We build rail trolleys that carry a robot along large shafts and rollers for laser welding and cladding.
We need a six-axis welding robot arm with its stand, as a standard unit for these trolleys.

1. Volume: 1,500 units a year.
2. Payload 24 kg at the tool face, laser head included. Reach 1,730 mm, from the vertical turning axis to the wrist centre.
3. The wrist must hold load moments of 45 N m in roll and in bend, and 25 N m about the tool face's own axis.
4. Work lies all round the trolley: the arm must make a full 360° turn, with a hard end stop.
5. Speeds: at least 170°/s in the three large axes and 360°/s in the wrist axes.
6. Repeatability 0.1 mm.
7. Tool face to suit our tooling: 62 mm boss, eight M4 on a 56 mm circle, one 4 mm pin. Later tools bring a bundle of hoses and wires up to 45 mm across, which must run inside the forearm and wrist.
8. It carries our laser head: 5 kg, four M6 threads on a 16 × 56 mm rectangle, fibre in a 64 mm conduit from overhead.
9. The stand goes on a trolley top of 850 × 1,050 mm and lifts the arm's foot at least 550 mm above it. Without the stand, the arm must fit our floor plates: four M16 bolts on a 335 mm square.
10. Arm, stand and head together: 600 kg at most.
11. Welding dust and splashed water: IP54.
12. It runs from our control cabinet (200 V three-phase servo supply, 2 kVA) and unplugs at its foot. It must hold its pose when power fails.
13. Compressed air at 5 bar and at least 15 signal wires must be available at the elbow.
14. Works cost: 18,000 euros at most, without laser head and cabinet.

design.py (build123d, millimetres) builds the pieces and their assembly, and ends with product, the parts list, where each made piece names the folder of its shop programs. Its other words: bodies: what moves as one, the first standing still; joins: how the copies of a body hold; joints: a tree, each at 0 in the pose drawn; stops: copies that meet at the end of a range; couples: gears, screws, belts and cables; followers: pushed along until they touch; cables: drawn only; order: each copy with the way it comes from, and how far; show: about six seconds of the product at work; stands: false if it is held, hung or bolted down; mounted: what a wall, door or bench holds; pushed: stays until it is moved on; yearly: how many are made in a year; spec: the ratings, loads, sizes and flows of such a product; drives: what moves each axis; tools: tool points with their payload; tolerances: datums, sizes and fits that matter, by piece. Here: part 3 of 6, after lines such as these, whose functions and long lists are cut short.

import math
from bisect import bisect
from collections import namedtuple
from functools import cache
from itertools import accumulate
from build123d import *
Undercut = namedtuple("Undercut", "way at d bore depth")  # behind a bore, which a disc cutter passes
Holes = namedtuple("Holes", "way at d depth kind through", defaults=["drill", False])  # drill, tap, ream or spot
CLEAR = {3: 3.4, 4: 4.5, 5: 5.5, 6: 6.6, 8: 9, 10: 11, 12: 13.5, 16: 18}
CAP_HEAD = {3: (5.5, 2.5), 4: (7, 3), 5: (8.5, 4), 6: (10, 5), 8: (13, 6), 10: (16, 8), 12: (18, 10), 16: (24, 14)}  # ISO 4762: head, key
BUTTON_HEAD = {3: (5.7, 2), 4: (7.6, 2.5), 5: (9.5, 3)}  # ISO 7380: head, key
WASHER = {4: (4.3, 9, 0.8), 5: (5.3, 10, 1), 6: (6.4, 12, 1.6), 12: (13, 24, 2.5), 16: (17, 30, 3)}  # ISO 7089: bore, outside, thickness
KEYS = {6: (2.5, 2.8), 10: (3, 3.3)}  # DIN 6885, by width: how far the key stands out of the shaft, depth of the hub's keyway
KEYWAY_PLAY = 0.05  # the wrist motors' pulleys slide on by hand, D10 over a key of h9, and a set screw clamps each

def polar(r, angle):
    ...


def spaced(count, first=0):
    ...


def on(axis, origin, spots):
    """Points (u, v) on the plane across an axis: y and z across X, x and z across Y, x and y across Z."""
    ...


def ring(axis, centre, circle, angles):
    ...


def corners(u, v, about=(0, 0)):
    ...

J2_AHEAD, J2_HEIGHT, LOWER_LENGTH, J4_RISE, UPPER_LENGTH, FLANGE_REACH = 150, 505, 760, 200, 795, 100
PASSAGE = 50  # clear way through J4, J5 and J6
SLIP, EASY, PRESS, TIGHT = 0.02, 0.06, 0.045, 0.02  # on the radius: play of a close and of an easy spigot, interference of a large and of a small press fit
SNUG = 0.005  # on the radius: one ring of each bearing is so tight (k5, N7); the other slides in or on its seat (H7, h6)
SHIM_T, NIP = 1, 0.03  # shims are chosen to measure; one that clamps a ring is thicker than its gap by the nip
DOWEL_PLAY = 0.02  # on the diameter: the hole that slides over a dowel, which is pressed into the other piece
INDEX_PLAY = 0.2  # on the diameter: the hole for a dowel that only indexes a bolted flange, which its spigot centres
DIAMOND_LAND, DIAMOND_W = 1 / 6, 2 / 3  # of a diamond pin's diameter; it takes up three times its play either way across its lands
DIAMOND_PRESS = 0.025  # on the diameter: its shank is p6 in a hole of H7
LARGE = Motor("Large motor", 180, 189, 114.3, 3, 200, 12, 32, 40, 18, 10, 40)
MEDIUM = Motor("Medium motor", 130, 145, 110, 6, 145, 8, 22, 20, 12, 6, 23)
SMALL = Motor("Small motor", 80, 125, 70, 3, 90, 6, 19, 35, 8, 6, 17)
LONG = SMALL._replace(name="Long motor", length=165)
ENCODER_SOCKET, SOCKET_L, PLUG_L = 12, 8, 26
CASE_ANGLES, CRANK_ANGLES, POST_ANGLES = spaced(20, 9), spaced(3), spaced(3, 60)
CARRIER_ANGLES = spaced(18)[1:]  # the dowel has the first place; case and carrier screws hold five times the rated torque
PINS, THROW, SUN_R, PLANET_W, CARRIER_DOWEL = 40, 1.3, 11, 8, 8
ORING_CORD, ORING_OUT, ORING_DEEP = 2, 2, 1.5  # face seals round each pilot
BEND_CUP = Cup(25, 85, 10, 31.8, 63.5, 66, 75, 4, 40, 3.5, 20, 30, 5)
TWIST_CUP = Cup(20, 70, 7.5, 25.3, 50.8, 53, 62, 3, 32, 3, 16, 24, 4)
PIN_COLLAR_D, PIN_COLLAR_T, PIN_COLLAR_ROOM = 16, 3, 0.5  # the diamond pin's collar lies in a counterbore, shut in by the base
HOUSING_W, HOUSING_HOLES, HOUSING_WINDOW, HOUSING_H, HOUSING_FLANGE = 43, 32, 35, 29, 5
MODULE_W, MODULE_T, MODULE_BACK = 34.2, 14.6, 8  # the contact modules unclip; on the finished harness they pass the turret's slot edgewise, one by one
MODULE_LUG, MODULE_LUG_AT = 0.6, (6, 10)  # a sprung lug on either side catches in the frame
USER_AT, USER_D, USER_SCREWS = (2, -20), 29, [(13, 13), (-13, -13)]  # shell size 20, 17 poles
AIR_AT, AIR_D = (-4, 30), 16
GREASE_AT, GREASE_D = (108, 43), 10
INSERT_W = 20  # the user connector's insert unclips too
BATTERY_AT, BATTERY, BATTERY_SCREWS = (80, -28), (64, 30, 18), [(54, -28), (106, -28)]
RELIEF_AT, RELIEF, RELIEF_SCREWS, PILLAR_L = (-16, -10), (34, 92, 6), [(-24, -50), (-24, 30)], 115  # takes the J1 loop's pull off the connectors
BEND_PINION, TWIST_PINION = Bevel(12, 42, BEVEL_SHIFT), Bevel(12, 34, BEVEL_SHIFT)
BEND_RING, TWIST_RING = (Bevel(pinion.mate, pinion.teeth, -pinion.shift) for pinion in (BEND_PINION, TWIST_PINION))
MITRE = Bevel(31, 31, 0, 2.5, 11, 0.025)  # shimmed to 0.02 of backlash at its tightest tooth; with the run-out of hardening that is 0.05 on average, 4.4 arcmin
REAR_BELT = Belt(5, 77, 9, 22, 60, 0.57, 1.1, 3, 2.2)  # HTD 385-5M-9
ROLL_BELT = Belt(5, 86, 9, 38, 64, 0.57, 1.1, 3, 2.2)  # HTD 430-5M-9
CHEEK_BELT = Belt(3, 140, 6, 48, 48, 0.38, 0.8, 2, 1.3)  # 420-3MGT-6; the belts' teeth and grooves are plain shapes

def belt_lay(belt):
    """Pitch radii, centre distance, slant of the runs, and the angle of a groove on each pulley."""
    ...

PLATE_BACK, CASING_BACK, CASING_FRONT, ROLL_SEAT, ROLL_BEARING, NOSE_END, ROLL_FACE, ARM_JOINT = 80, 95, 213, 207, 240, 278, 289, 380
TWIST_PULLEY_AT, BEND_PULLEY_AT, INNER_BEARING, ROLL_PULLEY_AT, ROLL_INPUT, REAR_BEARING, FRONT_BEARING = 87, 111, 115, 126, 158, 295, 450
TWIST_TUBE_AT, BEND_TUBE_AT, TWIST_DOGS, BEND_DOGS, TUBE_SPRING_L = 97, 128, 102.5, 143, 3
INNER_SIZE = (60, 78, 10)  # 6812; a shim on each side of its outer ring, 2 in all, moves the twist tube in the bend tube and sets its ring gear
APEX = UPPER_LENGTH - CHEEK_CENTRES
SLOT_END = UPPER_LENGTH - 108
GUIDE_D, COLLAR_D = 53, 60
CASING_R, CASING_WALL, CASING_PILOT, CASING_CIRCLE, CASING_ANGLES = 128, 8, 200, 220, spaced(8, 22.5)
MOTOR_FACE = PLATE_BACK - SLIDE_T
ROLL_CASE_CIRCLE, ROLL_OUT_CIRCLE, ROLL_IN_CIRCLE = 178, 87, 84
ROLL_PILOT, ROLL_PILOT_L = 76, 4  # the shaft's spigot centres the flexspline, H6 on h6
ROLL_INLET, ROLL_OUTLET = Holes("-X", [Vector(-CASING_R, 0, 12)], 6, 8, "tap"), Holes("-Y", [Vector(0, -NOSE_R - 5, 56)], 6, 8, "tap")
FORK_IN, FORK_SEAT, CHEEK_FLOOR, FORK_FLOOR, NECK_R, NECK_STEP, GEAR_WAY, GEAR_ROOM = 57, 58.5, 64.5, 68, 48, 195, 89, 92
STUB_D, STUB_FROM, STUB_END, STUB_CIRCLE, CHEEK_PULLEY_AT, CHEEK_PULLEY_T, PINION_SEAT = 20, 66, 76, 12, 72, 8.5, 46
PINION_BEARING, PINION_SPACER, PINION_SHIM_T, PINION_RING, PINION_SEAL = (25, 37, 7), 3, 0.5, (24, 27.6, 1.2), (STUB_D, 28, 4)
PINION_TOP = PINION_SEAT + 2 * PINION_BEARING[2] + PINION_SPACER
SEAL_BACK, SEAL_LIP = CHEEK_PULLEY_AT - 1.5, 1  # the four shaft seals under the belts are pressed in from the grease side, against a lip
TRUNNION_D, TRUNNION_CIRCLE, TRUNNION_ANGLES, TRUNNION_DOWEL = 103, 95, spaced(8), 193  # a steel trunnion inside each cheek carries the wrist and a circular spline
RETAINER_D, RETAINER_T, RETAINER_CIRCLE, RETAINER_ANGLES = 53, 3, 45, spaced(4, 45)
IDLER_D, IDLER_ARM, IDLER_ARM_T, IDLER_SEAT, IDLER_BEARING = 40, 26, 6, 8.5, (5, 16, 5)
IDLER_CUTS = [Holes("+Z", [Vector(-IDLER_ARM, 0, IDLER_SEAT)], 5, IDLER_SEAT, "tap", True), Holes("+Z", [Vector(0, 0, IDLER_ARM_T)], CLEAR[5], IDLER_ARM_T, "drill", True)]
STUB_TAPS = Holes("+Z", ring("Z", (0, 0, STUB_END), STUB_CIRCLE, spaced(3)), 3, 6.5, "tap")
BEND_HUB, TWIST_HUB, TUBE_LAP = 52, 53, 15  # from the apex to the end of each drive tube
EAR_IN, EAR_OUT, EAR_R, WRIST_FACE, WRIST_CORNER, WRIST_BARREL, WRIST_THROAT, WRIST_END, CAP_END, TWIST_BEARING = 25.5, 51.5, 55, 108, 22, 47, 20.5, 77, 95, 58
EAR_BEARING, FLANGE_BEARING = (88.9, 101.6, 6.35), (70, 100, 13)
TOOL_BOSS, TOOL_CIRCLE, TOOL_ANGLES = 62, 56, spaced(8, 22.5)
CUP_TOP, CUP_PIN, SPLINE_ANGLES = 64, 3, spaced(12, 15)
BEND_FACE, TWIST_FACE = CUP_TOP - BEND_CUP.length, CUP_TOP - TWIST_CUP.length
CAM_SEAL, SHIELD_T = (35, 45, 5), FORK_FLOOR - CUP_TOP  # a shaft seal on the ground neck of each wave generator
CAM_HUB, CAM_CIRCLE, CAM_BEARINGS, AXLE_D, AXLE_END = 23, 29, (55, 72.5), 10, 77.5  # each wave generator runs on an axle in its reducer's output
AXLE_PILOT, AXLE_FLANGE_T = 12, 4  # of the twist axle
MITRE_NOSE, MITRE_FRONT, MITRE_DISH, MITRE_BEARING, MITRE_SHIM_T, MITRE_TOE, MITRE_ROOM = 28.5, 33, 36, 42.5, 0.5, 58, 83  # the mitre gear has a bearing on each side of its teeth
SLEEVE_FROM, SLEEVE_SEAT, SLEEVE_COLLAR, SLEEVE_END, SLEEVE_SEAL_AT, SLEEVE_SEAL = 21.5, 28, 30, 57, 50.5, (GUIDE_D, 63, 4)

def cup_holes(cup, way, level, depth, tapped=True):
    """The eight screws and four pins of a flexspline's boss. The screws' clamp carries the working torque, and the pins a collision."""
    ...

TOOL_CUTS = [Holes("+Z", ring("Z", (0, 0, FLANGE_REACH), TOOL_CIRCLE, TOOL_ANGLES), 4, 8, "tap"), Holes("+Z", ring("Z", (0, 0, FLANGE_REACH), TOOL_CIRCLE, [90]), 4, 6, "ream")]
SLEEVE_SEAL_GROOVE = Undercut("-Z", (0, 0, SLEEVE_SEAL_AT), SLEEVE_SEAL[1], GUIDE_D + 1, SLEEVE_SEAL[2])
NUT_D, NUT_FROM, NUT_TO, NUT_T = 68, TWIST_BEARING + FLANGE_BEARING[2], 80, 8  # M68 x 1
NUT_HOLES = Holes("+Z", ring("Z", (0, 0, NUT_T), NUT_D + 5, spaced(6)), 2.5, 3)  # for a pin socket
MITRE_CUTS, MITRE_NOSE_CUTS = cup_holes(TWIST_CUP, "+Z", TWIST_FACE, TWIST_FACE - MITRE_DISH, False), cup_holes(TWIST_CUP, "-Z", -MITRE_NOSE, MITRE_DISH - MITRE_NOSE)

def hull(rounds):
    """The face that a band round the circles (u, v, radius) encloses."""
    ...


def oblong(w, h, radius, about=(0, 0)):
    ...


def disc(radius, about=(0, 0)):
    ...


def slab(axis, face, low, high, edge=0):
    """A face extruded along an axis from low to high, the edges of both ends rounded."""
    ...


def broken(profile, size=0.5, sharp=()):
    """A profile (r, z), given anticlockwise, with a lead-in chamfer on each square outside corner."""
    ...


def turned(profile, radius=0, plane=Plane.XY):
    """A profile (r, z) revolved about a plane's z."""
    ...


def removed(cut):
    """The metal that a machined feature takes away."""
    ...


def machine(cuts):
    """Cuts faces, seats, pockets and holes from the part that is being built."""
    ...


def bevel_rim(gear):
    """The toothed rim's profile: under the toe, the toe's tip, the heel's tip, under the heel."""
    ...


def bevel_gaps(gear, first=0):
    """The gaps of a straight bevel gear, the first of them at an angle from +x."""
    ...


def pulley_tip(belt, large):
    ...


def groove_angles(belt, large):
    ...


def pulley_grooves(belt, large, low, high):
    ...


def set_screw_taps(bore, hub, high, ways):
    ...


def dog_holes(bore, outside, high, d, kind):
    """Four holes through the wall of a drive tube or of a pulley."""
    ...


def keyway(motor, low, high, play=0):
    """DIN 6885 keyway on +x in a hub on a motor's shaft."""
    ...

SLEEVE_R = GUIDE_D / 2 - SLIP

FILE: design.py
SLEEVE_PROFILE = broken([(PASSAGE / 2, SLEEVE_FROM), (SLEEVE_R, SLEEVE_FROM), (SLEEVE_R, SLEEVE_SEAT), (28, SLEEVE_SEAT), (28, SLEEVE_COLLAR), (SLEEVE_R, SLEEVE_COLLAR), (SLEEVE_R, SLEEVE_END - 2),
                         (SLEEVE_R - 0.15, SLEEVE_END - 1.2), (SLEEVE_R - 0.6, SLEEVE_END), (PASSAGE / 2, SLEEVE_END)], 0.3)


def make_wrist_sleeve():
    """Reaches into the tool flange, whose lip seal runs on its hardened and ground land and shuts the gear room off from the passage."""
    return turned(SLEEVE_PROFILE)


def nut_profile(bore):
    mouth = NUT_D / 2 + 0.4
    return broken([(bore / 2, mouth - bore / 2), (mouth, 0), (NUT_D / 2 + 5.5, 0), (NUT_D / 2 + 5.5, NUT_T), (mouth, NUT_T), (bore / 2, NUT_T - mouth + bore / 2)], 0.4)


def make_flange_nut():
    with BuildPart() as nut:
        add(turned(nut_profile(NUT_D)))
        machine([NUT_HOLES])
    return nut.part


def trunnion_profile(cup, *inside):
    r, flange, seat = EAR_BEARING[0] / 2, EAR_OUT + SHIM_T, CUP_TOP - cup.wide
    return broken([(r, inside[-1][1]), (r, flange), (TRUNNION_D / 2, flange), (TRUNNION_D / 2, FORK_SEAT), (cup.outside / 2, FORK_SEAT), (cup.outside / 2, seat), (cup.room / 2, seat), *inside], 0.4)


def trunnion_cuts(cup, web):
    seat, flange = CUP_TOP - cup.wide, FORK_SEAT - EAR_OUT - SHIM_T
    return [Holes("+Z", ring("Z", (0, 0, seat), cup.circle, SPLINE_ANGLES), cup.screw, seat - web, "tap", True),
            Holes("+Z", ring("Z", (0, 0, FORK_SEAT), TRUNNION_CIRCLE, TRUNNION_ANGLES), 4, flange, "tap", True),
            Holes("+Z", ring("Z", (0, 0, FORK_SEAT), TRUNNION_CIRCLE, [TRUNNION_DOWEL]), 4 + DOWEL_PLAY, flange, "ream", True)]


TRUNNION_END, TWIST_WEB = EAR_OUT - 6, MITRE_BEARING + 8.5
BEND_TRUNNION_PROFILE = trunnion_profile(BEND_CUP, (BEND_CUP.room / 2, TRUNNION_END))
TWIST_TRUNNION_PROFILE = trunnion_profile(TWIST_CUP, (TWIST_CUP.room / 2, TWIST_WEB), (35.4, TWIST_WEB), (35.4, MITRE_BEARING + 8), (38, MITRE_BEARING + 8), (38, MITRE_BEARING), (41, MITRE_BEARING), (41, TRUNNION_END))
TRUNNION_CUTS = {BEND_CUP: trunnion_cuts(BEND_CUP, TRUNNION_END), TWIST_CUP: trunnion_cuts(TWIST_CUP, TWIST_WEB)}


def axle_profile(r, *foot):
    return broken([(0, foot[0][1]), *foot, (r, CAM_BEARINGS[0] - 2), (6.2, CAM_BEARINGS[0] - 2), (6.2, CAM_BEARINGS[0]), (AXLE_D / 2, CAM_BEARINGS[0]), (AXLE_D / 2, AXLE_END), (0, AXLE_END)], 0.3)


# The collar of each axle centres a flexspline. The bend axle is pressed into its ear, over an anvil between the ears.
# The twist axle slides into the mitre nose by hand; the output screws hold its flange, which clamps the flexspline.
BEND_COLLAR, TWIST_COLLAR, BEND_FOOT, TWIST_FLOOR = BEND_CUP.bore / 2 - SLIP, TWIST_CUP.bore / 2 - SLIP, BEND_CUP.bore / 2 - 2 + TIGHT, TWIST_FACE + TWIST_CUP.boss_t
BEND_AXLE_PROFILE = axle_profile(BEND_COLLAR, (BEND_FOOT, EAR_IN), (BEND_FOOT, BEND_FACE), (BEND_COLLAR, BEND_FACE))
TWIST_AXLE_PROFILE = axle_profile(TWIST_COLLAR, ((AXLE_PILOT - SLIP) / 2, MITRE_NOSE + 1), ((AXLE_PILOT - SLIP) / 2, TWIST_FACE + 0.3), (TWIST_COLLAR, TWIST_FACE + 0.3), (TWIST_COLLAR, TWIST_FLOOR),
                                  (TWIST_CUP.boss / 2, TWIST_FLOOR), (TWIST_CUP.boss / 2, TWIST_FLOOR + AXLE_FLANGE_T), (TWIST_COLLAR, TWIST_FLOOR + AXLE_FLANGE_T))
AXLE_FLANGE_HOLES = cup_holes(TWIST_CUP, "+Z", TWIST_FLOOR + AXLE_FLANGE_T, AXLE_FLANGE_T, False)[0]
MITRE_NOSE_PROFILE = broken([(AXLE_PILOT / 2, MITRE_NOSE), (17.5 + SNUG, MITRE_NOSE), (17.5 + SNUG, MITRE_DISH), (TWIST_CUP.bore / 2 + TIGHT, MITRE_DISH), (TWIST_CUP.bore / 2 + TIGHT, TWIST_FACE - 0.2),
                             (AXLE_PILOT / 2 + 0.2, TWIST_FACE - 0.2), (AXLE_PILOT / 2 + 0.2, MITRE_DISH), (AXLE_PILOT / 2, MITRE_DISH - 0.5)], 0.3)
AXLE_TAP = Holes("+Z", [Vector(0, 0, AXLE_END)], 4, 9, "tap")


def turned_and_cut(profile, cuts):
    with BuildPart() as part:
        add(turned(profile))
        machine(cuts)
    return part.part


def make_bend_trunnion():
    return turned_and_cut(BEND_TRUNNION_PROFILE, TRUNNION_CUTS[BEND_CUP])


def make_twist_trunnion():
    return turned_and_cut(TWIST_TRUNNION_PROFILE, TRUNNION_CUTS[TWIST_CUP])


def make_bend_axle():
    return turned_and_cut(BEND_AXLE_PROFILE, [AXLE_TAP])


def make_twist_axle():
    return turned_and_cut(TWIST_AXLE_PROFILE, [AXLE_TAP, AXLE_FLANGE_HOLES])


def make_mitre_nose():
    """Pressed into the mitre gear's dish on the bench, led by the four output pins."""
    return turned_and_cut(MITRE_NOSE_PROFILE, MITRE_NOSE_CUTS)


# ================================================================ gears, pulleys and drive tubes
MOTOR_HUB, HUB_FROM, PULLEY_FACE = 32, 5, 11
TUBE_PULLEY_R, ROLL_PULLEY_R, ROLL_PULLEY_L = pulley_tip(REAR_BELT, 1), pulley_tip(ROLL_BELT, 1), ROLL_INPUT - ROLL_PULLEY_AT
MOTOR_HUB_TAPS = set_screw_taps(SMALL.shaft, MOTOR_HUB, 10, ["-X"])
DOG_POINT, DOG_THREAD = 3.5, 5.8  # four dog-point screws M5 x 8 in each tube's pulley stand in reamed holes of the tube
BEND_PULLEY_TAPS = dog_holes(70, 84, BEND_DOGS - BEND_PULLEY_AT, 5, "tap")
TWIST_PULLEY_TAPS = dog_holes(60, 2 * TUBE_PULLEY_R, TWIST_DOGS - TWIST_PULLEY_AT, 5, "tap")
TWIST_DOG_TURN = groove_angles(REAR_BELT, 1)[0] - 90 - 180 / REAR_BELT.large  # each of these screws stands in the middle of a tooth
BEND_TUBE_HOLES, TWIST_TUBE_HOLES = dog_holes(64, 70, BEND_DOGS - BEND_TUBE_AT, DOG_POINT, "ream"), dog_holes(55, 60, TWIST_DOGS - TWIST_TUBE_AT, DOG_POINT, "ream")
SNAP_RING_T = 1.5
SNAP_RING_AT, TUBE_FLANGE_R = INNER_BEARING - SHIM_T - SNAP_RING_T, math.floor(TUBE_PULLEY_R + 3)
SNAP_GROOVE = Undercut("-Z", (0, 0, SNAP_RING_AT - BEND_PULLEY_AT), INNER_SIZE[1] + 2.4, INNER_SIZE[1], SNAP_RING_T)
ROLL_PULLEY_PROFILE = broken([(46, 0), (ROLL_PULLEY_R, 0), (ROLL_PULLEY_R, PULLEY_FACE), (53, PULLEY_FACE), (53, 13), (50, 13), (50, ROLL_PULLEY_L + 2), (47, ROLL_PULLEY_L + 2), (47, ROLL_PULLEY_L),
                              (37, ROLL_PULLEY_L), (37, ROLL_PULLEY_L - 5), (46, ROLL_PULLEY_L - 5)], 0.4)
ROLL_PULLEY_CUTS = [Holes("-Z", ring("Z", (0, 0, ROLL_PULLEY_L - 5), ROLL_IN_CIRCLE, spaced(6)), CLEAR[4], 5, "drill", True),
                    *dog_holes(92, 100, BEND_DOGS - ROLL_PULLEY_AT, 6.5, "drill")]  # the bend pulley's screws go in through these


def make_roll_pulley():
    with BuildPart() as pulley:
        add(turned(ROLL_PULLEY_PROFILE))
        add(pulley_grooves(ROLL_BELT, 1, -1, PULLEY_FACE), mode=Mode.SUBTRACT)
        machine(ROLL_PULLEY_CUTS)
    return pulley.part


def motor_pulley_profile(belt, teeth_from):
    tip, end = pulley_tip(belt, 0), teeth_from + PULLEY_FACE
    rim = math.floor(tip + 3)
    return broken([(SMALL.shaft / 2, HUB_FROM), (MOTOR_HUB / 2, HUB_FROM), (MOTOR_HUB / 2, teeth_from - 2), (rim, teeth_from - 2), (rim, teeth_from), (tip, teeth_from), (tip, end), (SMALL.shaft / 2, end)], 0.4)


def motor_pulley(belt, teeth_from):
    with BuildPart() as pulley:
        add(turned(motor_pulley_profile(belt, teeth_from)))
        add(pulley_grooves(belt, 0, teeth_from, teeth_from + PULLEY_FACE + 1), mode=Mode.SUBTRACT)
        add(keyway(SMALL, 0, teeth_from + PULLEY_FACE + 1, KEYWAY_PLAY), mode=Mode.SUBTRACT)
        machine(MOTOR_HUB_TAPS)
    return pulley.part


ROLL_TEETH_FROM, BEND_TEETH_FROM, TWIST_TEETH_FROM = (at - MOTOR_FACE for at in (ROLL_PULLEY_AT, BEND_PULLEY_AT, TWIST_PULLEY_AT + 10))


def make_roll_motor_pulley():
    return motor_pulley(ROLL_BELT, ROLL_TEETH_FROM)


def make_bend_motor_pulley():
    return motor_pulley(REAR_BELT, BEND_TEETH_FROM)


def make_twist_motor_pulley():
    return motor_pulley(REAR_BELT, TWIST_TEETH_FROM)


WEB_FROM, WEB_TO = INNER_BEARING + INNER_SIZE[2] + SHIM_T - BEND_PULLEY_AT, BEND_TUBE_AT - BEND_PULLEY_AT
BEND_PULLEY_PROFILE = broken([(INNER_SIZE[1] / 2, 0), (TUBE_PULLEY_R, 0), (TUBE_PULLEY_R, PULLEY_FACE), (TUBE_FLANGE_R, PULLEY_FACE), (TUBE_FLANGE_R, 13), (42, 13), (42, 36.5), (35, 36.5), (35, WEB_TO),
                              (33, WEB_TO), (33, WEB_FROM), (INNER_SIZE[1] / 2, WEB_FROM)], 0.4)  # its web stops on the tube's end, where the dog screws meet their holes
TWIST_PULLEY_PROFILE = broken([(34, 0), (37, 0), (37, 10), (TUBE_PULLEY_R, 10), (TUBE_PULLEY_R, 10 + PULLEY_FACE), (TUBE_FLANGE_R, 10 + PULLEY_FACE), (TUBE_FLANGE_R, 23), (32.5, 23), (32.5, INNER_BEARING - TWIST_PULLEY_AT),
                               (30, INNER_BEARING - TWIST_PULLEY_AT), (30, 8), (31.8, 8), (31.8, 7), (34, 7)], 0.4)  # the guide tube's rear bearing floats in its hub


def make_bend_tube_pulley():
    with BuildPart() as pulley:
        add(turned(BEND_PULLEY_PROFILE))
        add(pulley_grooves(REAR_BELT, 1, -1, PULLEY_FACE), mode=Mode.SUBTRACT)
        machine([SNAP_GROOVE, *BEND_PULLEY_TAPS])
    return pulley.part


def make_twist_tube_pulley():
    with BuildPart() as pulley:
        add(turned(TWIST_PULLEY_PROFILE))
        add(pulley_grooves(REAR_BELT, 1, 9, 10 + PULLEY_FACE), mode=Mode.SUBTRACT)
        add([Rot(0, 0, TWIST_DOG_TURN) * hole for cut in TWIST_PULLEY_TAPS for hole in removed(cut)], mode=Mode.SUBTRACT)
    return pulley.part


BEND_TUBE_L, TWIST_TUBE_L = round(APEX - BEND_HUB - BEND_TUBE_AT), round(APEX - TWIST_HUB - TWIST_TUBE_AT)
REAR_SEAT, FRONT_SEAT, INNER_SEAT = REAR_BEARING - BEND_TUBE_AT, FRONT_BEARING - BEND_TUBE_AT, INNER_BEARING - TWIST_TUBE_AT  # along the tubes; they are relieved up to each seat
BEND_TUBE_PROFILE = broken([(32, 0), (35 - SLIP, 0), (35 - SLIP, REAR_SEAT - 2), (35 + SNUG, REAR_SEAT), (35 + SNUG, REAR_SEAT + 10), (36.5, REAR_SEAT + 10), (36.5, FRONT_SEAT),
                            (35 + SNUG, FRONT_SEAT), (35 + SNUG, FRONT_SEAT + 10), (35 - EASY, FRONT_SEAT + 12),
                            (35 - EASY, BEND_TUBE_L), (32.5, BEND_TUBE_L), (32.5, BEND_TUBE_L - TUBE_LAP - 1), (32, BEND_TUBE_L - TUBE_LAP - 2)], 0.3)
TWIST_TUBE_PROFILE = broken([(27.5, 0), (30 - SLIP, 0), (30 - SLIP, INNER_SEAT - 1), (30 + SNUG, INNER_SEAT), (30 + SNUG, INNER_SEAT + INNER_SIZE[2]), (30.5, INNER_SEAT + INNER_SIZE[2]), (30.5, TWIST_TUBE_L),
                             (28, TWIST_TUBE_L), (28, TWIST_TUBE_L - TUBE_LAP - 1), (27.5, TWIST_TUBE_L - TUBE_LAP - 2)], 0.3)


def make_bend_tube():
    return turned_and_cut(BEND_TUBE_PROFILE, BEND_TUBE_HOLES)


def make_twist_tube():
    return turned_and_cut(TWIST_TUBE_PROFILE, TWIST_TUBE_HOLES)


def bevel_profile(gear, back, bore):
    """A bevel gear's blank: its toothed rim, then the hub from the heel's root round to the bore."""
    rim = bevel_rim(gear)
    return broken([(bore, rim[0][1]), *rim, (rim[3][0], back[0][1]), *back], 0.3)


def bevel_gear(profile, gear, first=0, cuts=()):
    with BuildPart() as part:
        add(turned(profile))
        add(bevel_gaps(gear, first), mode=Mode.SUBTRACT)
        if cuts:
            machine(cuts)
    return part.part


def pinion_profile(gear):
    """Teeth, a waist that passes the other ring gear, the collar, the journal with its ring groove, and the seal's land."""
    toe, toe_tip, (r, heel), _ = bevel_rim(gear)
    journal, land = PINION_BEARING[0] / 2 + SNUG, STUB_D / 2 - SLIP
    return broken([(0, toe[1]), toe, toe_tip, (r, heel), (PINION_WAIST / 2, heel), (PINION_WAIST / 2, PINION_COLLAR[0]), (r, PINION_COLLAR[0]), (r, PINION_COLLAR[1]),
                   (journal, PINION_COLLAR[1]), (journal, RING_GROOVE[0]), *[(PINION_RING[0] / 2, z) for z in RING_GROOVE], (journal, RING_GROOVE[1]), (journal, STUB_FROM), (land, STUB_FROM), (land, STUB_END), (0, STUB_END)],
                  0.3, [(r, PINION_COLLAR[0])])


PINION_WAIST, PINION_COLLAR = 16, (PINION_SEAT - PINION_SHIM_T - 2, PINION_SEAT - PINION_SHIM_T)
RING_GROOVE = (PINION_TOP + PINION_SHIM_T, PINION_TOP + PINION_SHIM_T + PINION_RING[2])
BEND_RACE, TWIST_RACE = (20, 48.6), (27.2, TWIST_HUB)  # of the needle cage, with room for the shims' range
BEND_RING_PROFILE = bevel_profile(BEND_RING, [(35, 24), (35, BEND_HUB), (32.5 + PRESS, BEND_HUB), (32.5 + PRESS, BEND_HUB + TUBE_LAP), (31, BEND_HUB + TUBE_LAP), (31, BEND_RACE[1]), (32.5, BEND_RACE[1]),
                                              (32.5, BEND_RACE[0]), (35.2, BEND_RACE[0])], 35.2)
TWIST_RING_PROFILE = bevel_profile(TWIST_RING, [(31.5, 18), (31.5, TWIST_RACE[0]), (30, TWIST_RACE[0]), (30, TWIST_HUB), (28 + PRESS, TWIST_HUB), (28 + PRESS, TWIST_HUB + TUBE_LAP), (27, TWIST_HUB + TUBE_LAP)], 27)
MITRE_RIM, MITRE_BACK, FLANGE_COLLAR = [(MITRE_TOE / 2, MITRE_FRONT), *bevel_rim(MITRE)[1:3], (36.2, 41.3)], MITRE_BEARING - MITRE_SHIM_T, 50
MITRE_PROFILE = broken([(TWIST_CUP.bore / 2, MITRE_DISH), (MITRE_TOE / 2, MITRE_DISH), *MITRE_RIM, (32.5, MITRE_RIM[3][1]), (32.5, MITRE_BACK), (30 + SNUG, MITRE_BACK),
                        (30 + SNUG, MITRE_BEARING + 7.5), (TWIST_CUP.room / 2, MITRE_BEARING + 7.5), (TWIST_CUP.room / 2, TWIST_FACE + 1.5), (TWIST_CUP.boss / 2 + 0.3, TWIST_FACE + 1.5),
                        (TWIST_CUP.boss / 2 + 0.3, TWIST_FACE), (TWIST_CUP.bore / 2, TWIST_FACE)], 0.3)
TOOL_FLANGE_PROFILE = broken([(SLEEVE_SEAL_GROOVE.bore / 2, MITRE_FRONT), *MITRE_RIM, (MITRE_RIM[3][0], FLANGE_COLLAR), (39.5, FLANGE_COLLAR), (39.5, TWIST_BEARING), (FLANGE_BEARING[0] / 2 + SNUG, TWIST_BEARING),
                              (FLANGE_BEARING[0] / 2 + SNUG, NUT_FROM - 0.5), (NUT_D / 2 - 0.8, NUT_FROM - 0.5), (NUT_D / 2 - 0.8, NUT_FROM + 1.5), (NUT_D / 2, NUT_FROM + 1.5), (NUT_D / 2, NUT_TO),
                              (TOOL_BOSS / 2 - SLIP, NUT_TO), (TOOL_BOSS / 2 - SLIP, FLANGE_REACH), (PASSAGE / 2, FLANGE_REACH), (PASSAGE / 2, SLEEVE_END + 1), (SLEEVE_SEAL_GROOVE.bore / 2, SLEEVE_END + 1)], 0.3)


def make_bend_ring_gear():
    return bevel_gear(BEND_RING_PROFILE, BEND_RING)


def make_twist_ring_gear():
    return bevel_gear(TWIST_RING_PROFILE, TWIST_RING)


def make_bend_pinion():
    return bevel_gear(pinion_profile(BEND_PINION), BEND_PINION, 180 / BEND_PINION.teeth, [STUB_TAPS])


def make_twist_pinion():
    return bevel_gear(pinion_profile(TWIST_PINION), TWIST_PINION, 180 / TWIST_PINION.teeth, [STUB_TAPS])


def make_mitre_gear():
    return bevel_gear(MITRE_PROFILE, MITRE, 180, MITRE_CUTS)


def make_tool_flange():
    """One piece with its mitre gear: a wall of 6 has no room for screws between them"""
    return bevel_gear(TOOL_FLANGE_PROFILE, MITRE, 180, [*TOOL_CUTS, SLEEVE_SEAL_GROOVE])


def seal_hub(seal, flange, mouth):
    """Part of a profile: from a flange's top over the hub and its lip, and down the seal's bore."""
    lip, r, top = seal[0] / 2 + 1.5, seal[1] / 2, SEAL_BACK + SEAL_LIP
    return [(r + 4, flange), (r + 4, top), (lip, top), (lip, SEAL_BACK), (r, SEAL_BACK), (r, mouth)]


RETAINER_PROFILE = broken([(16.6, PINION_TOP - NIP), (PINION_BEARING[1] / 2 - SLIP, PINION_TOP - NIP), (PINION_BEARING[1] / 2 - SLIP, CHEEK_FLOOR), (RETAINER_D / 2, CHEEK_FLOOR), (RETAINER_D / 2, CHEEK_FLOOR + RETAINER_T),
                           *seal_hub(PINION_SEAL, CHEEK_FLOOR + RETAINER_T, CHEEK_FLOOR + 1), (16.6, CHEEK_FLOOR + 1)], 0.4)
RETAINER_HOLES = Holes("+Z", ring("Z", (0, 0, CHEEK_FLOOR + RETAINER_T), RETAINER_CIRCLE, RETAINER_ANGLES), CLEAR[3], RETAINER_T, "drill", True)


def make_retainer():
    """Centred in the bearings' bore: it clamps their outer rings against the thrust of the teeth, and holds the pinion's shaft seal."""
    return turned_and_cut(RETAINER_PROFILE, [RETAINER_HOLES])


def shield_profile(cup):
    """Centred in the cheek, over the circular spline: it holds the shaft seal that keeps the reducer's grease off the belt."""
    room, rim, mouth = cup.pitch / 2 + 0.5, cup.outside / 2 - EASY, SEAL_BACK - CAM_SEAL[2]
    return broken([(room, CUP_TOP), (rim, CUP_TOP), (rim, FORK_FLOOR), *seal_hub(CAM_SEAL, FORK_FLOOR, mouth), (room, mouth)], 0.4)


def shield_holes(cup):
    return Holes("+Z", ring("Z", (0, 0, FORK_FLOOR), cup.circle, SPLINE_ANGLES), CLEAR[cup.screw], SHIELD_T, "drill", True)


def make_bend_shield():
    return turned_and_cut(shield_profile(BEND_CUP), [shield_holes(BEND_CUP)])


def make_twist_shield():
    return turned_and_cut(shield_profile(TWIST_CUP), [shield_holes(TWIST_CUP)])


SPACER_PROFILE = broken([(12.6, 0), (14.25, 0), (14.25, PINION_SPACER), (12.6, PINION_SPACER)], 0.2)


def make_spacer():
    """Between the inner rings of a pinion's two bearings; the shim between the outer rings sets their preload."""
    return turned(SPACER_PROFILE)


CHEEK_PULLEY_R, CHEEK_FLANGE_T, CHEEK_WEB = pulley_tip(CHEEK_BELT, 0), 0.8, 4.7
CHEEK_FLANGE_R, STUB_PILOT = 24.5, STUB_END - CHEEK_PULLEY_AT
PINION_PULLEY_HOLES = Holes("+Z", ring("Z", (0, 0, CHEEK_WEB + 2), STUB_CIRCLE, spaced(3)), CLEAR[3], CHEEK_WEB + 2 - STUB_PILOT, "drill", True)
REDUCER_PULLEY_HOLES = Holes("+Z", ring("Z", (0, 0, CHEEK_WEB), CAM_CIRCLE, spaced(4)), CLEAR[3], CHEEK_WEB, "drill", True)
PINION_PULLEY_PROFILE = broken([(CHEEK_FLANGE_R, 0), (CHEEK_FLANGE_R, CHEEK_FLANGE_T), (CHEEK_PULLEY_R, CHEEK_FLANGE_T), (CHEEK_PULLEY_R, CHEEK_PULLEY_T), (9.5, CHEEK_PULLEY_T), (9.5, CHEEK_WEB + 2),
                                (3.4, CHEEK_WEB + 2), (3.4, STUB_PILOT), (STUB_D / 2, STUB_PILOT), (STUB_D / 2, 0)], 0.3)
REDUCER_PULLEY_PROFILE = broken([(CHEEK_PULLEY_R, 0), (CHEEK_PULLEY_R, CHEEK_PULLEY_T - CHEEK_FLANGE_T), (CHEEK_FLANGE_R, CHEEK_PULLEY_T - CHEEK_FLANGE_T), (CHEEK_FLANGE_R, CHEEK_PULLEY_T),
                                 (18.5, CHEEK_PULLEY_T), (18.5, CHEEK_WEB), (CAM_HUB / 2, CHEEK_WEB), (CAM_HUB / 2, 0)], 0.3)


def cheek_pulley(profile, low, high, holes):
    with BuildPart() as pulley:
        add(turned(profile))
        add(pulley_grooves(CHEEK_BELT, 0, low, high), mode=Mode.SUBTRACT)
        machine([holes])
    return pulley.part


def make_pinion_pulley():
    return cheek_pulley(PINION_PULLEY_PROFILE, CHEEK_FLANGE_T, CHEEK_PULLEY_T + 1, PINION_PULLEY_HOLES)


def make_reducer_pulley():
    return cheek_pulley(REDUCER_PULLEY_PROFILE, -1, CHEEK_PULLEY_T - CHEEK_FLANGE_T, REDUCER_PULLEY_HOLES)


IDLER_OUTLINE, IDLER_BOSS, ROLLER_LIP = [(0, 0, 6), (-IDLER_ARM, 0, 6)], 4, CHEEK_FLOOR + IDLER_SEAT - CHEEK_PULLEY_AT
ROLLER_PROFILE = broken([(IDLER_BEARING[1] / 2 - 1, 0), (IDLER_D / 2, 0), (IDLER_D / 2, CHEEK_PULLEY_T), (IDLER_BEARING[1] / 2 - 2 * SNUG, CHEEK_PULLEY_T), (IDLER_BEARING[1] / 2 - 2 * SNUG, ROLLER_LIP),
                         (IDLER_BEARING[1] / 2 - 1, ROLLER_LIP)], 0.3)


@cache
def make_idler_roller():
    return turned(ROLLER_PROFILE)


@cache
def make_idler_arm():
    with BuildPart() as arm:
        extrude(hull(IDLER_OUTLINE), amount=IDLER_ARM_T)
        extrude(disc(IDLER_BOSS, (-IDLER_ARM, 0)), amount=IDLER_SEAT)
        machine(IDLER_CUTS)
    return arm.part


GUIDE_L = SLOT_END + 2 - (PLATE_BACK - 10)
COLLAR_PROFILE = broken([(GUIDE_D / 2 + EASY, -6), (COLLAR_D / 2 - 2 * SLIP, -6), (COLLAR_D / 2 - 2 * SLIP, 0), (35, 0), (35, 2), (GUIDE_D / 2 + EASY, 2)], 0.4)


def make_guide_tube():
    return tube(PASSAGE, GUIDE_D, 0, GUIDE_L)


def make_guide_collar():
    return turned(COLLAR_PROFILE)

# ================================================================ bought: servo motors; the flange face is z = 0, the shaft points to +z
def tube(bore, outside, low, high, edge=0):
    profile = [(bore / 2, low), (outside / 2, low), (outside / 2, high), (bore / 2, high)]
    return turned(broken(profile, edge) if edge else profile)


MOTOR_BEARING = {LARGE: (35, 55, 10), MEDIUM: (25, 42, 9), SMALL: (20, 32, 7), LONG: (20, 32, 7)}  # 6907, 6905, 6804


def motor_lay(motor):
    """Half the body's width, its bore, and where the stator, the brake and the body end."""
    half = min(motor.flange / 2 - 2, motor.circle / 2 - CAP_HEAD[motor.screw][0] / 2 - 1)
    return half, round(0.84 * motor.flange), *(-round(share * motor.length) for share in (0.5, 0.69, 0.8))


def sockets(motor):
    """Thread and place of the power and of the encoder socket."""
    half, *_, body_end = motor_lay(motor)
    return [(d, Location(Plane((22, half + motor.socket / 2 + 4, body_end + ahead), (0, 1, 0), (1, 0, 0)))) for d, ahead in ((motor.socket, 24 + motor.socket / 2), (ENCODER_SOCKET, 12))]


def oring_groove(pilot, level, way):
    return tube(pilot + 2 * ORING_OUT - 2.8, pilot + 2 * ORING_OUT + 2.8, *sorted((level, level + way * ORING_DEEP)))


@cache
def make_motor_case(motor):
    half, bore, stator_end, brake_end, body_end = motor_lay(motor)
    journal, seat, wide = MOTOR_BEARING[motor]
    with BuildPart() as case:
        with BuildSketch():
            Rectangle(motor.flange, motor.flange)
            Circle(motor.circle / 2 + 1.1 * motor.screw, mode=Mode.INTERSECT)
        extrude(amount=-motor.plate)
        with BuildSketch() as body:
            RegularPolygon(half, 8, major_radius=False, rotation=22.5)
            fillet(body.vertices(), half / 3)
        extrude(amount=body_end)
        chamfer(case.edges().group_by(Axis.Z)[0], 3)
        add(tube(2 * half - 2, 3 * half, stator_end - 2, stator_end), mode=Mode.SUBTRACT)  # seam of the brake housing
        with BuildSketch(Plane.XY.offset(body_end)):  # cooling ribs
            with PolarLocations(half, 8):
                with GridLocations(0, half / 5, 1, 3):
                    Rectangle(half / 9, half / 10)
        extrude(amount=stator_end - body_end - 8, mode=Mode.SUBTRACT)
        add(tube(0, motor.pilot - 2 * SLIP, 0, motor.pilot_h))
        add(slab("Y", oblong(44, motor.socket + 27, 4, (0, body_end + 15.5 + motor.socket / 2)), half - 6, half + motor.socket + 7, 2))
        add([at * tube(0, d, 0, SOCKET_L) for d, at in sockets(motor)])
        if motor == LARGE:  # terminal box with its lid; the brake's terminals lie opposite
            add([slab("X", oblong(wide, long, 8, (0, body_end + ahead)), low, high, 3) for wide, long, ahead, low, high in ((84, 80, 45, 68, 122), (56, 56, 38, 116, 150), (44, 44, 27, -128, -70))])
        add([tube(0, bore, brake_end, -motor.plate), tube(0, seat, brake_end - wide, wide - motor.plate), tube(0, journal + 1, body_end, 10),
             tube(0, motor.shaft + 12, motor.pilot_h - 3, 10), oring_groove(motor.pilot, 0, -1)], mode=Mode.SUBTRACT)
        machine([Holes("+Z", ring("Z", (0, 0, 0), motor.circle, spaced(4, 45)), CLEAR[motor.screw], motor.plate)])
    return case.part


@cache
def make_motor_stator(motor):
    _, bore, end, _, _ = motor_lay(motor)
    r, front, coil = bore / 2, -motor.plate - 2, motor.length / 16
    return turned([(0.62 * r, end), (0.9 * r, end), (0.9 * r, end + coil), (r, end + coil), (r, front - coil), (0.9 * r, front - coil), (0.9 * r, front), (0.62 * r, front),
                   (0.62 * r, front - coil), (0.56 * r, front - coil), (0.56 * r, end + coil), (0.62 * r, end + coil)])


@cache
def make_motor_rotor(motor):
    _, bore, end, _, body_end = motor_lay(motor)
    coil = motor.length / 16
    with BuildPart() as rotor:  # shaft, journals, magnets, brake disc, code disc, key
        add([tube(0, motor.shaft - 0.02, body_end - 14, motor.shaft_l), tube(0, MOTOR_BEARING[motor][0] - 0.04, body_end + 1, -1),
             tube(0, 0.56 * bore - 1.4, end + coil, -motor.plate - 2 - coil), tube(0, 0.7 * bore, end - 8.8, end - 6.2), tube(0, 0.4 * motor.flange, body_end - 12, body_end - 11)])
        add(Solid.make_box(motor.shaft / 2 + KEYS[motor.key][0], motor.key - 0.04, motor.shaft_l - motor.pilot_h - 4, Plane((0, 0.02 - motor.key / 2, motor.pilot_h + 3))))
        machine([Holes("+Z", [Vector(0, 0, motor.shaft_l)], 6, 14, "tap")])
    return rotor.part


@cache
def make_motor_brake(motor):
    _, bore, end, brake_end, _ = motor_lay(motor)
    with BuildPart() as brake:
        add(tube(0.45 * bore, bore, brake_end, end - 3))
        add(tube(0, 0.7 * bore + 2, end - 9, end - 6), mode=Mode.SUBTRACT)
    return brake.part


@cache
def make_motor_bearing(motor):
    journal, seat, wide = MOTOR_BEARING[motor]
    return tube(journal, seat, 0, wide, 0.4)


@cache
def make_motor_encoder(motor):
    end, r = motor_lay(motor)[4], motor.flange / 4
    return turned([(motor.shaft / 2 + 2, end - 9), (r, end - 9), (r, end), (r - 3, end), (r - 3, end - 7.4), (motor.shaft / 2 + 2, end - 7.4)])


@cache
def make_motor_cap(motor):
    end, r = motor_lay(motor)[4], round(0.33 * motor.flange)
    with BuildPart() as cap:
        add(turned([(0, -motor.length), (r - 5, -motor.length), (r - 1, 4 - motor.length), (r, end), (0, end)]))
        with BuildSketch(Plane.XY.offset(end)):
            with PolarLocations(r + 1, 4, 45):
                Circle(motor.flange / 20)
        extrude(amount=(-motor.length - end) * 0.55)
        add(tube(0, 2 * r - 9, 3 - motor.length, end), mode=Mode.SUBTRACT)
    return cap.part


@cache
def make_motor_plug(d):
    """Keyed round plug with a coupling nut."""
    return turned([(0, SOCKET_L), (d / 2, SOCKET_L), (d / 2, 0), (d / 2 + 2.5, 0), (d / 2 + 2.5, 10), (d / 2 + 1.5, 11), (d / 2 + 1.5, PLUG_L - 6), (0.4 * d, PLUG_L), (0, PLUG_L)])


# ================================================================ bought: cycloidal reducers; the motor side is z = 0
@cache
def make_reducer_case(unit):
    bore = unit.carrier + 16
    with BuildPart() as case:
        add([tube(bore, unit.body - 2 * SLIP, 10, unit.length - 8, 1), tube(bore, unit.flange, unit.seat, unit.top)])
        with BuildSketch(Plane.XY.offset(unit.seat)):  # ring of pins
            with PolarLocations(bore / 2 - 1, PINS):
                Circle(3)
        extrude(amount=unit.top - unit.seat)
        add(oring_groove(unit.body, unit.seat, 1), mode=Mode.SUBTRACT)
        machine([Holes("+Z", ring("Z", (0, 0, unit.top), unit.circle, CASE_ANGLES), CLEAR[unit.screw], unit.top - unit.seat)])
    return case.part


def carrier_taps(unit):
    return Holes("+Z", ring("Z", (0, 0, unit.length), unit.out_circle, CARRIER_ANGLES), unit.out_screw, 18, "tap")


@cache
def make_reducer_carrier(unit):
    with BuildPart() as carrier:
        add([tube(28, unit.carrier - 2 * SLIP, 10, unit.seat - 1, 0.5), tube(28, unit.carrier - 2 * SLIP, unit.top + 1, unit.length, 0.5)])
        with BuildSketch(Plane.XY.offset(unit.seat - 1)):
            with PolarLocations(unit.crank + 6, 3, POST_ANGLES[0]):
                Circle(13)
        extrude(amount=unit.top - unit.seat + 2)
        machine([Holes("-Z", ring("Z", (0, 0, 10), 2 * unit.crank, CRANK_ANGLES), 22, unit.length - 16), carrier_taps(unit),
                 Holes("+Z", ring("Z", (0, 0, unit.length), unit.out_circle, [0]), CARRIER_DOWEL + INDEX_PLAY, 9)])
    return carrier.part


@cache
def make_reducer_disc(unit):
    """The lobes are drawn just clear of the pins"""
    r = unit.carrier / 2 + 3.7 - 2 * THROW
    with BuildPart() as part:
        with BuildSketch():
            add(Face(Wire([Edge.make_spline([Vector(polar(r + THROW * math.cos(k * math.pi / 2), angle)) for k, angle in enumerate(spaced(4 * (PINS - 1)))], periodic=True)])))
            Circle(15, mode=Mode.SUBTRACT)
            with PolarLocations(unit.crank, 3):
                Circle(14, mode=Mode.SUBTRACT)
            with PolarLocations(unit.crank + 6, 3, POST_ANGLES[0]):
                Circle(15, mode=Mode.SUBTRACT)
        extrude(amount=(unit.top - unit.seat) / 2 - 0.5)
    return part.part


@cache
def make_reducer_crank(unit):
    """Crankshaft with two eccentrics and its planet gear, whose teeth are left off"""
    middle = (unit.seat + unit.top) / 2
    with BuildPart() as crank:
        add([tube(0, 2 * (unit.crank - SUN_R), 0, PLANET_W), tube(0, 22, 0, unit.length - 6),
             slab("Z", disc(14, (THROW, 0)), unit.seat, middle), slab("Z", disc(14, (-THROW, 0)), middle, unit.top)])
    return crank.part


@cache
def make_reducer_bearing(unit):
    return tube(unit.carrier + 0.04, unit.carrier + 16, 0, unit.race, 0.5)


@cache
def make_input_gear(motor, reach):
    with BuildPart() as gear:
        add(turned(broken([(motor.shaft / 2, motor.pilot_h + 1), (motor.shaft / 2 + 7, motor.pilot_h + 1), (motor.shaft / 2 + 7, motor.shaft_l + 2.5), (SUN_R - 0.2, motor.shaft_l + 2.5),
                           (SUN_R - 0.2, reach), (CLEAR[6] / 2, reach), (CLEAR[6] / 2, motor.shaft_l), (motor.shaft / 2, motor.shaft_l)])))
        add(keyway(motor, 0, motor.shaft_l), mode=Mode.SUBTRACT)
    return gear.part


# ================================================================ bought: strain wave reducers, their fine teeth drawn smooth
ROLL_OUT = ROLL_BEARING - ROLL_SEAT
ROLL_IN = ROLL_INPUT - ROLL_SEAT
ROLL_OUT_TAPS = Holes("+Z", ring("Z", (0, 0, ROLL_OUT), ROLL_OUT_CIRCLE, spaced(8)), 6, 14, "tap", True)
ROLL_IN_TAPS = Holes("-Z", ring("Z", (0, 0, ROLL_IN), ROLL_IN_CIRCLE, spaced(6)), 4, 11, "tap")
ROLL_CASE_HOLES = Holes("-Z", ring("Z", (0, 0, -15), ROLL_CASE_CIRCLE, CASING_ANGLES), CLEAR[6], 15)
CAM_TAPS = Holes("+Z", ring("Z", (0, 0, CHEEK_PULLEY_AT), CAM_CIRCLE, spaced(4)), 3, 7, "tap")
ROLL_REAR_SEAL, ROLL_REAR_SEAL_AT, ROLL_INNER_SEAL, ROLL_BOSS_AT = (95, 110, 10), -45, (80, 95, 8), ROLL_OUT - 14  # the hollow input is sealed to the case and to the flexspline's boss
# a 6819 in the case and a 6816 in the boss take the belt's pull, and locate the input both ways
ROLL_REAR_BEARING, ROLL_REAR_BEARING_AT, ROLL_FRONT_BEARING, ROLL_FRONT_BEARING_AT = (95, 120, 13), -33, (80, 100, 10), 0
ROLL_WALL, ROLL_COLLAR = ROLL_REAR_BEARING_AT + ROLL_REAR_BEARING[2], 5  # inner face of the case; the input's shoulders, on the diameter


def make_roll_circular_spline():
    with BuildPart() as case:
        bore, seat = ROLL_REAR_BEARING[1] / 2, ROLL_REAR_SEAL[1] / 2
        add(turned(broken([(bore, ROLL_REAR_BEARING_AT), (seat, ROLL_REAR_BEARING_AT), (seat, ROLL_REAR_SEAL_AT), (66, ROLL_REAR_SEAL_AT), (66, -31), (80, -31), (80, -15), (98, -15), (98, 0),
                           (75 - SLIP, 0), (75 - SLIP, ROLL_OUT - SHIM_T), (68, ROLL_OUT - SHIM_T), (68, 0), (63.6, 0), (63.6, ROLL_WALL), (bore, ROLL_WALL)])))
        port = ROLL_INLET.at[0].Z  # the grease way, from the pilot to the back of the wave generator
        add([slab("X", disc(2, (0, port)), -76, -69.5), slab("Z", disc(1.5, (-71.5, 0)), -17.5, port), slab("X", disc(2, (0, -17.5)), -73.5, -62)], mode=Mode.SUBTRACT)
        machine([ROLL_CASE_HOLES])
    return case.part


def make_roll_flexspline():
    seat, bore, mouth, shoulder = ROLL_INNER_SEAL[1] / 2, ROLL_FRONT_BEARING[1] / 2, ROLL_FRONT_BEARING_AT, ROLL_FRONT_BEARING_AT + ROLL_FRONT_BEARING[2]
    with BuildPart() as cup:
        add(turned([(62, -15), (63.4, -15), (63.4, ROLL_OUT - 5), (56, ROLL_OUT - 4), (56, ROLL_OUT), (ROLL_PILOT / 2, ROLL_OUT), (ROLL_PILOT / 2, ROLL_BOSS_AT),
                    (seat, ROLL_BOSS_AT), (seat, shoulder), (bore, shoulder), (bore, mouth), (54, mouth), (54, ROLL_OUT - 6), (62, ROLL_OUT - 7)]))
        machine([ROLL_OUT_TAPS])
    return cup.part


def make_roll_wave_generator():
    with BuildPart() as cam:
        add([tube(74, 94 - 2 * SLIP, ROLL_IN, -2, 0.4), tube(80, ROLL_REAR_SEAL[0], ROLL_IN + 3, -2, 0.4), tube(74, ROLL_INNER_SEAL[0], -4, ROLL_BOSS_AT - 1, 0.4), tube(80, 123.6, -14, -1)])
        add([tube(80, ROLL_REAR_BEARING[0] + ROLL_COLLAR, ROLL_WALL, -2), tube(74, ROLL_FRONT_BEARING[0] + ROLL_COLLAR, -2, ROLL_FRONT_BEARING_AT)])
        machine([ROLL_IN_TAPS])
    return cam.part


def make_circular_spline(cup):
    with BuildPart() as spline:
        add(tube(cup.pitch + 0.4, cup.outside - 0.02, CUP_TOP - cup.wide, CUP_TOP, 0.3))
        machine([Holes("+Z", ring("Z", (0, 0, CUP_TOP), cup.circle, spaced(12, 15)), CLEAR[cup.screw], cup.wide)])
    return spline.part


def make_flexspline(cup):
    r, face, seat = cup.pitch / 2, CUP_TOP - cup.length, CUP_TOP - cup.wide
    floor = face + cup.boss_t
    return turned_and_cut([(cup.bore / 2, face), (cup.boss / 2, face), (cup.boss / 2, floor - 0.5), (r - 0.8, floor - 0.5), (r - 0.8, seat), (r, seat), (r, CUP_TOP - 0.5), (r - 1.3, CUP_TOP - 0.5),
                           (r - 1.3, floor), (cup.bore / 2, floor)], cup_holes(cup, "+Z", floor, cup.boss_t, False))


def make_wave_generator(cup):
    """With a hollow hub for two ball bearings."""
    near, far = CAM_BEARINGS
    with BuildPart() as cam:
        add([tube(16.4, cup.pitch - 2.8, CUP_TOP - 7, CUP_TOP - 0.5), tube(16.4, CAM_SEAL[0], CUP_TOP - 7, CHEEK_PULLEY_AT, 0.6), tube(16.4, CAM_HUB - 2 * SLIP, near, AXLE_END, 0.3)])
        add([tube(0, 19 - 2 * SNUG, at, at + 5) for at in (near, far)], mode=Mode.SUBTRACT)
        machine([CAM_TAPS])
    return cam.part


# ================================================================ bought: belts, bearings, seals, fasteners
@cache
def make_belt(belt):
    """The small pulley is at the origin, the large one on +x."""
    r1, r2, centres, slant, _, _ = belt_lay(belt)
    run, wrap = centres * math.cos(slant), r2 * (math.pi + 2 * slant)

    def spot(s, h):
        if s < run:
            return s * math.cos(slant) - (r1 + h) * math.sin(slant), s * math.sin(slant) + (r1 + h) * math.cos(slant)
        if s < run + wrap:
            u, v = polar(r2 + h, 90 + math.degrees(slant - (s - run) / r2))
            return centres + u, v
        if s < 2 * run + wrap:
            u, v = spot(2 * run + wrap - s, h)
            return u, -v
        return polar(r1 + h, -90 - math.degrees(slant + (s - 2 * run - wrap) / r1))

    tooth = [(side * belt.groove * wide, -belt.land - belt.deep * deep) for side, wide, deep in ((-1, 0.46, 0), (-1, 0.22, 0.8), (1, 0.22, 0.8), (1, 0.46, 0))]
    inside = Wire.make_polygon([spot((k + 0.5) * belt.pitch + u, h + 0.03) for k in range(belt.teeth) for u, h in tooth])
    with BuildPart() as part:
        extrude(Face(hull([(0, 0, r1 + belt.back), (centres, 0, r2 + belt.back)]).outer_wire(), [inside]), amount=belt.width, dir=(0, 0, 1))
    return part.part


@cache
def make_inner_ring(bore, outside, wide):
    r, h = (bore + outside) / 4, (outside - bore) / 8
    return turned(broken([(bore / 2, 0), (r - 0.7 * h, 0), (r - 0.7 * h, wide / 2 - 0.5 * h), (r - 1.2 * h, wide / 2), (r - 0.7 * h, wide / 2 + 0.5 * h), (r - 0.7 * h, wide), (bore / 2, wide)], 0.3))


@cache
def make_outer_ring(bore, outside, wide):
    """With its row of balls or rollers drawn as one bead"""
    r, h = (bore + outside) / 4, (outside - bore) / 8
    bead = [(r + 0.7 * h, wide / 2 + 0.5 * h), (r, wide / 2 + 1.2 * h - 0.06), (r - 1.2 * h + 0.06, wide / 2), (r, wide / 2 - 1.2 * h + 0.06), (r + 0.7 * h, wide / 2 - 0.5 * h)]
    return turned(broken([(r + 0.7 * h, 0), (outside / 2, 0), (outside / 2, wide), (r + 0.7 * h, wide), *bead], 0.3))


@cache
def make_lip_seal(shaft, outside, wide):
    """Drawn free: lip and rim stand a little into shaft and bore."""
    r, h = shaft / 2 - 0.3, (outside - shaft) / 2 + 0.45
    return turned([(r + a * h, b * wide) for a, b in ((0.3, 0), (1, 0), (1, 1), (0.75, 1), (0.75, 0.3), (0.45, 0.3), (0.45, 0.9), (0.2, 0.9), (0, 0.7))])


@cache
def make_oring(bore):
    return Solid.make_torus((bore + ORING_CORD) / 2, ORING_CORD / 2)


def make_needle_cage():
    return tube(60, 64.94, 0, 19.8, 0.4)


def with_socket(profile, key, top, deep):
    with BuildPart() as part:
        add(turned(profile))
        with BuildSketch(Plane.XY.offset(top)):
            RegularPolygon(key / 2, 6, major_radius=False)
        extrude(amount=-deep, mode=Mode.SUBTRACT)
    return part.part


def shank(d, length):
    lead = min(0.12 * d, 0.6)
    return [(0, -length), (d / 2 - lead, -length), (d / 2, lead - length), (d / 2, 0)]


@cache
def make_standard(name):
    """A standard part by its name: cap, button or set screw, hexagon bolt, washer, dowel."""
    norm, size = name.split()
    d, length = (int(n) for n in (size.lstrip("M") + "x0").split("x")[:2])
    if norm == "ISO4762":
        head, key = CAP_HEAD[d]
        return with_socket([*shank(d, length), (head / 2, 0), (head / 2, 0.9 * d), (head / 2 - 0.09 * d, d), (0, d)], key, d, 0.55 * d)
    if norm == "ISO7380":
        head, key = BUTTON_HEAD[d]
        return with_socket([*shank(d, length), (head / 2, 0), (head / 2, 0.08 * d), (0.42 * head, 0.3 * d), (0.22 * head, 0.55 * d), (0, 0.55 * d)], key, 0.55 * d, 0.33 * d)
    if norm == "ISO4026":
        return with_socket([*shank(d, length), (0, 0)], d / 2, 0, d / 2)
    if norm == "ISO7089":
        return tube(*WASHER[d][:2], 0, WASHER[d][2])
    if norm == "ISO2338":
        return turned([(0, 0), (0.4 * d, 0), (d / 2, d / 10), (d / 2, length - d / 10), (0.4 * d, length), (0, length)])
    with BuildPart() as bolt:
        with BuildSketch():
            RegularPolygon(0.75 * d, 6, major_radius=False)
        extrude(amount=0.625 * d)
        add(turned([*shank(d, length), (0, 0)]))
    return bolt.part


def make_diamond_pin(d, sunk, length, play):
    """A round shank, a collar, and a head that is relieved to two lands on y."""
    r, land, wide = (d - play) / 2, DIAMOND_LAND * d / 2, DIAMOND_W * d / 2
    with BuildPart() as pin:
        add([tube(0, d + DIAMOND_PRESS, 0, sunk, 0.4), tube(0, PIN_COLLAR_D, sunk - PIN_COLLAR_T, sunk, 0.3), tube(0, d - play, sunk / 2, length, 0.5)])
        with BuildSketch(Plane.XY.offset(sunk)):
            Circle(d)
            Polygon((wide, 0), (land, r), (0, d / 2 + land), (-land, r), (-wide, 0), (-land, -r), (0, -d / 2 - land), (land, -r), align=None, mode=Mode.SUBTRACT)
        extrude(amount=length - sunk, mode=Mode.SUBTRACT)
    return pin.part


@cache
def make_grease_plug():
    return with_socket([*shank(10, 8), (7, 0), (7, 3), (0, 3)], 5, 3, 5)


@cache
def make_wrist_plug():
    return with_socket([*shank(6, 6), (5, 0), (5, 2.5), (0, 2.5)], 3, 2.5, 3)


@cache
def make_dog_screw():
    r = DOG_POINT / 2 - 0.01
    return with_socket([(0, -8), (r - 0.2, -8), (r, -7.8), (r, -DOG_THREAD), (2.5, -DOG_THREAD), (2.5, 0), (0, 0)], 2.5, 0, 2.5)


@cache
def make_shim(name):
    bore, outside, thick = SHIMS[name]
    return tube(bore, outside, 0, thick)


@cache
def make_snap_ring(bore, outside, thick):
    with BuildPart() as clip:
        add(tube(bore, outside, 0, thick))
        add(slab("Z", oblong(10, bore / 6, 0, (outside / 2, 0)), 0, thick), mode=Mode.SUBTRACT)
    return clip.part


def make_tube_spring():
    return tube(83.8, 89.6, 0, TUBE_SPRING_L)


@cache
def make_grease_union(shank_l):
    """Union for a tube of 8."""
    with BuildPart() as union:
        add([hexagon(14, 6, 0, 12), tube(6, GREASE_D, -shank_l, 0)])
    return union.part


# ================================================================ bought: electrics
@cache
def make_main_connector(size):
    """Bulkhead housing with its locking pegs and the frame for the modules; the panel's face is z = 0."""
    with BuildPart() as socket:
        add([slab("Z", oblong(HOUSING_W, size.length, 4), 0, HOUSING_FLANGE), slab("Z", oblong(HOUSING_W - 1, size.window + 8, 4), 0, HOUSING_H), slab("Z", oblong(MODULE_W - 4, size.window - 1, 2), -MODULE_BACK, 0)])
        add([slab("X", disc(3, (side * size.window / 4, 12)), -HOUSING_W / 2 - 3, HOUSING_W / 2 + 3) for side in (1, -1)])
        add([slab("Z", oblong(HOUSING_WINDOW + 1, size.window, 2), 16, HOUSING_H), slab("Z", oblong(MODULE_W, size.modules * MODULE_T, 0), -MODULE_BACK, 16),
             slab("Z", oblong(MODULE_W + 2 * MODULE_LUG, size.modules * MODULE_T, 0), *MODULE_LUG_AT)], mode=Mode.SUBTRACT)
        machine([Holes("+Z", on("Z", (0, 0, HOUSING_FLANGE), corners(HOUSING_HOLES / 2, size.holes / 2)), CLEAR[4], HOUSING_FLANGE)])
    return socket.part


@cache
def make_contact_module(columns, rows, pin):
    with BuildPart() as module:
        add(slab("Z", oblong(MODULE_W, MODULE_T, 1), -MODULE_BACK, 18))
        add(slab("Z", oblong(MODULE_W + 2 * MODULE_LUG, 4, 0), *MODULE_LUG_AT, MODULE_LUG / 2))
        with BuildSketch(Plane.XY.offset(18)):
            with GridLocations((MODULE_W - 4) / columns, (MODULE_T - 2) / rows, columns, rows):
                Circle(pin / 2)
        extrude(amount=9)
    return module.part


@cache
def make_user_insert():
    return tube(0, INSERT_W, -16, 8)


@cache
def make_user_connector():
    with BuildPart() as socket:
        add([slab("Z", oblong(36, 36, 4), 0, 3), tube(0, USER_D, -16, 10), slab("Z", disc(15), 8, 22, 2)])
        add(make_user_insert(), mode=Mode.SUBTRACT)
        machine([Holes("+Z", on("Z", (0, 0, 3), USER_SCREWS), CLEAR[3], 3)])
    return socket.part


def hexagon(flats, bore, low, high):
    with BuildPart() as part:
        with BuildSketch(Plane.XY.offset(low)):
            RegularPolygon(flats / 2, 6, major_radius=False)
            Circle(bore / 2, mode=Mode.SUBTRACT)
        extrude(amount=high - low)
    return part.part


@cache
def make_air_port():
    """Bulkhead union with an Rc 3/8 socket."""
    with BuildPart() as port:
        add([hexagon(21, 7, 0, 14), tube(7, AIR_D, -16, 0)])
        add(tube(0, 15, 4, 14), mode=Mode.SUBTRACT)
    return port.part


PILLAR_TAPS = [Holes("-Z", [Vector(0, 0, 0)], 4, 10, "tap"), Holes("+Z", [Vector(0, 0, PILLAR_L)], 4, 10, "tap")]


@cache
def make_relief_pillar():
    with BuildPart() as pillar:
        with BuildSketch():
            RegularPolygon(4, 6, major_radius=False)
        extrude(amount=PILLAR_L)
        machine(PILLAR_TAPS)
    return pillar.part


def make_earth_lug():
    with BuildPart() as lug:
        add([slab("Z", hull([(0, 0, 5), (-10, 0, 2)]), 0, 1), slab("X", disc(2.8, (0, 3)), -18, -9)])
        machine([Holes("+Z", [Vector(0, 0, 1)], 5.3, 1)])
    return lug.part


BATTERY_TAPS = Holes("+Z", on("Z", (0, 0, 0), BATTERY_SCREWS), 3, 6, "tap")


def make_battery_holder():
    with BuildPart() as holder:
        add(slab("Z", oblong(*BATTERY[:2], 4, BATTERY_AT), -BATTERY[2] - 1.5, 0, 1))
        add([slab("Z", oblong(40.2, 26.2, 4, BATTERY_AT), -BATTERY[2], 0), slab("Z", oblong(16, 10, 3, BATTERY_AT), -30, 0)], mode=Mode.SUBTRACT)
        machine([BATTERY_TAPS])
    return holder.part


def make_battery_pack():
    return slab("Z", oblong(40, 26, 4, BATTERY_AT), -BATTERY[2], 0, 1)
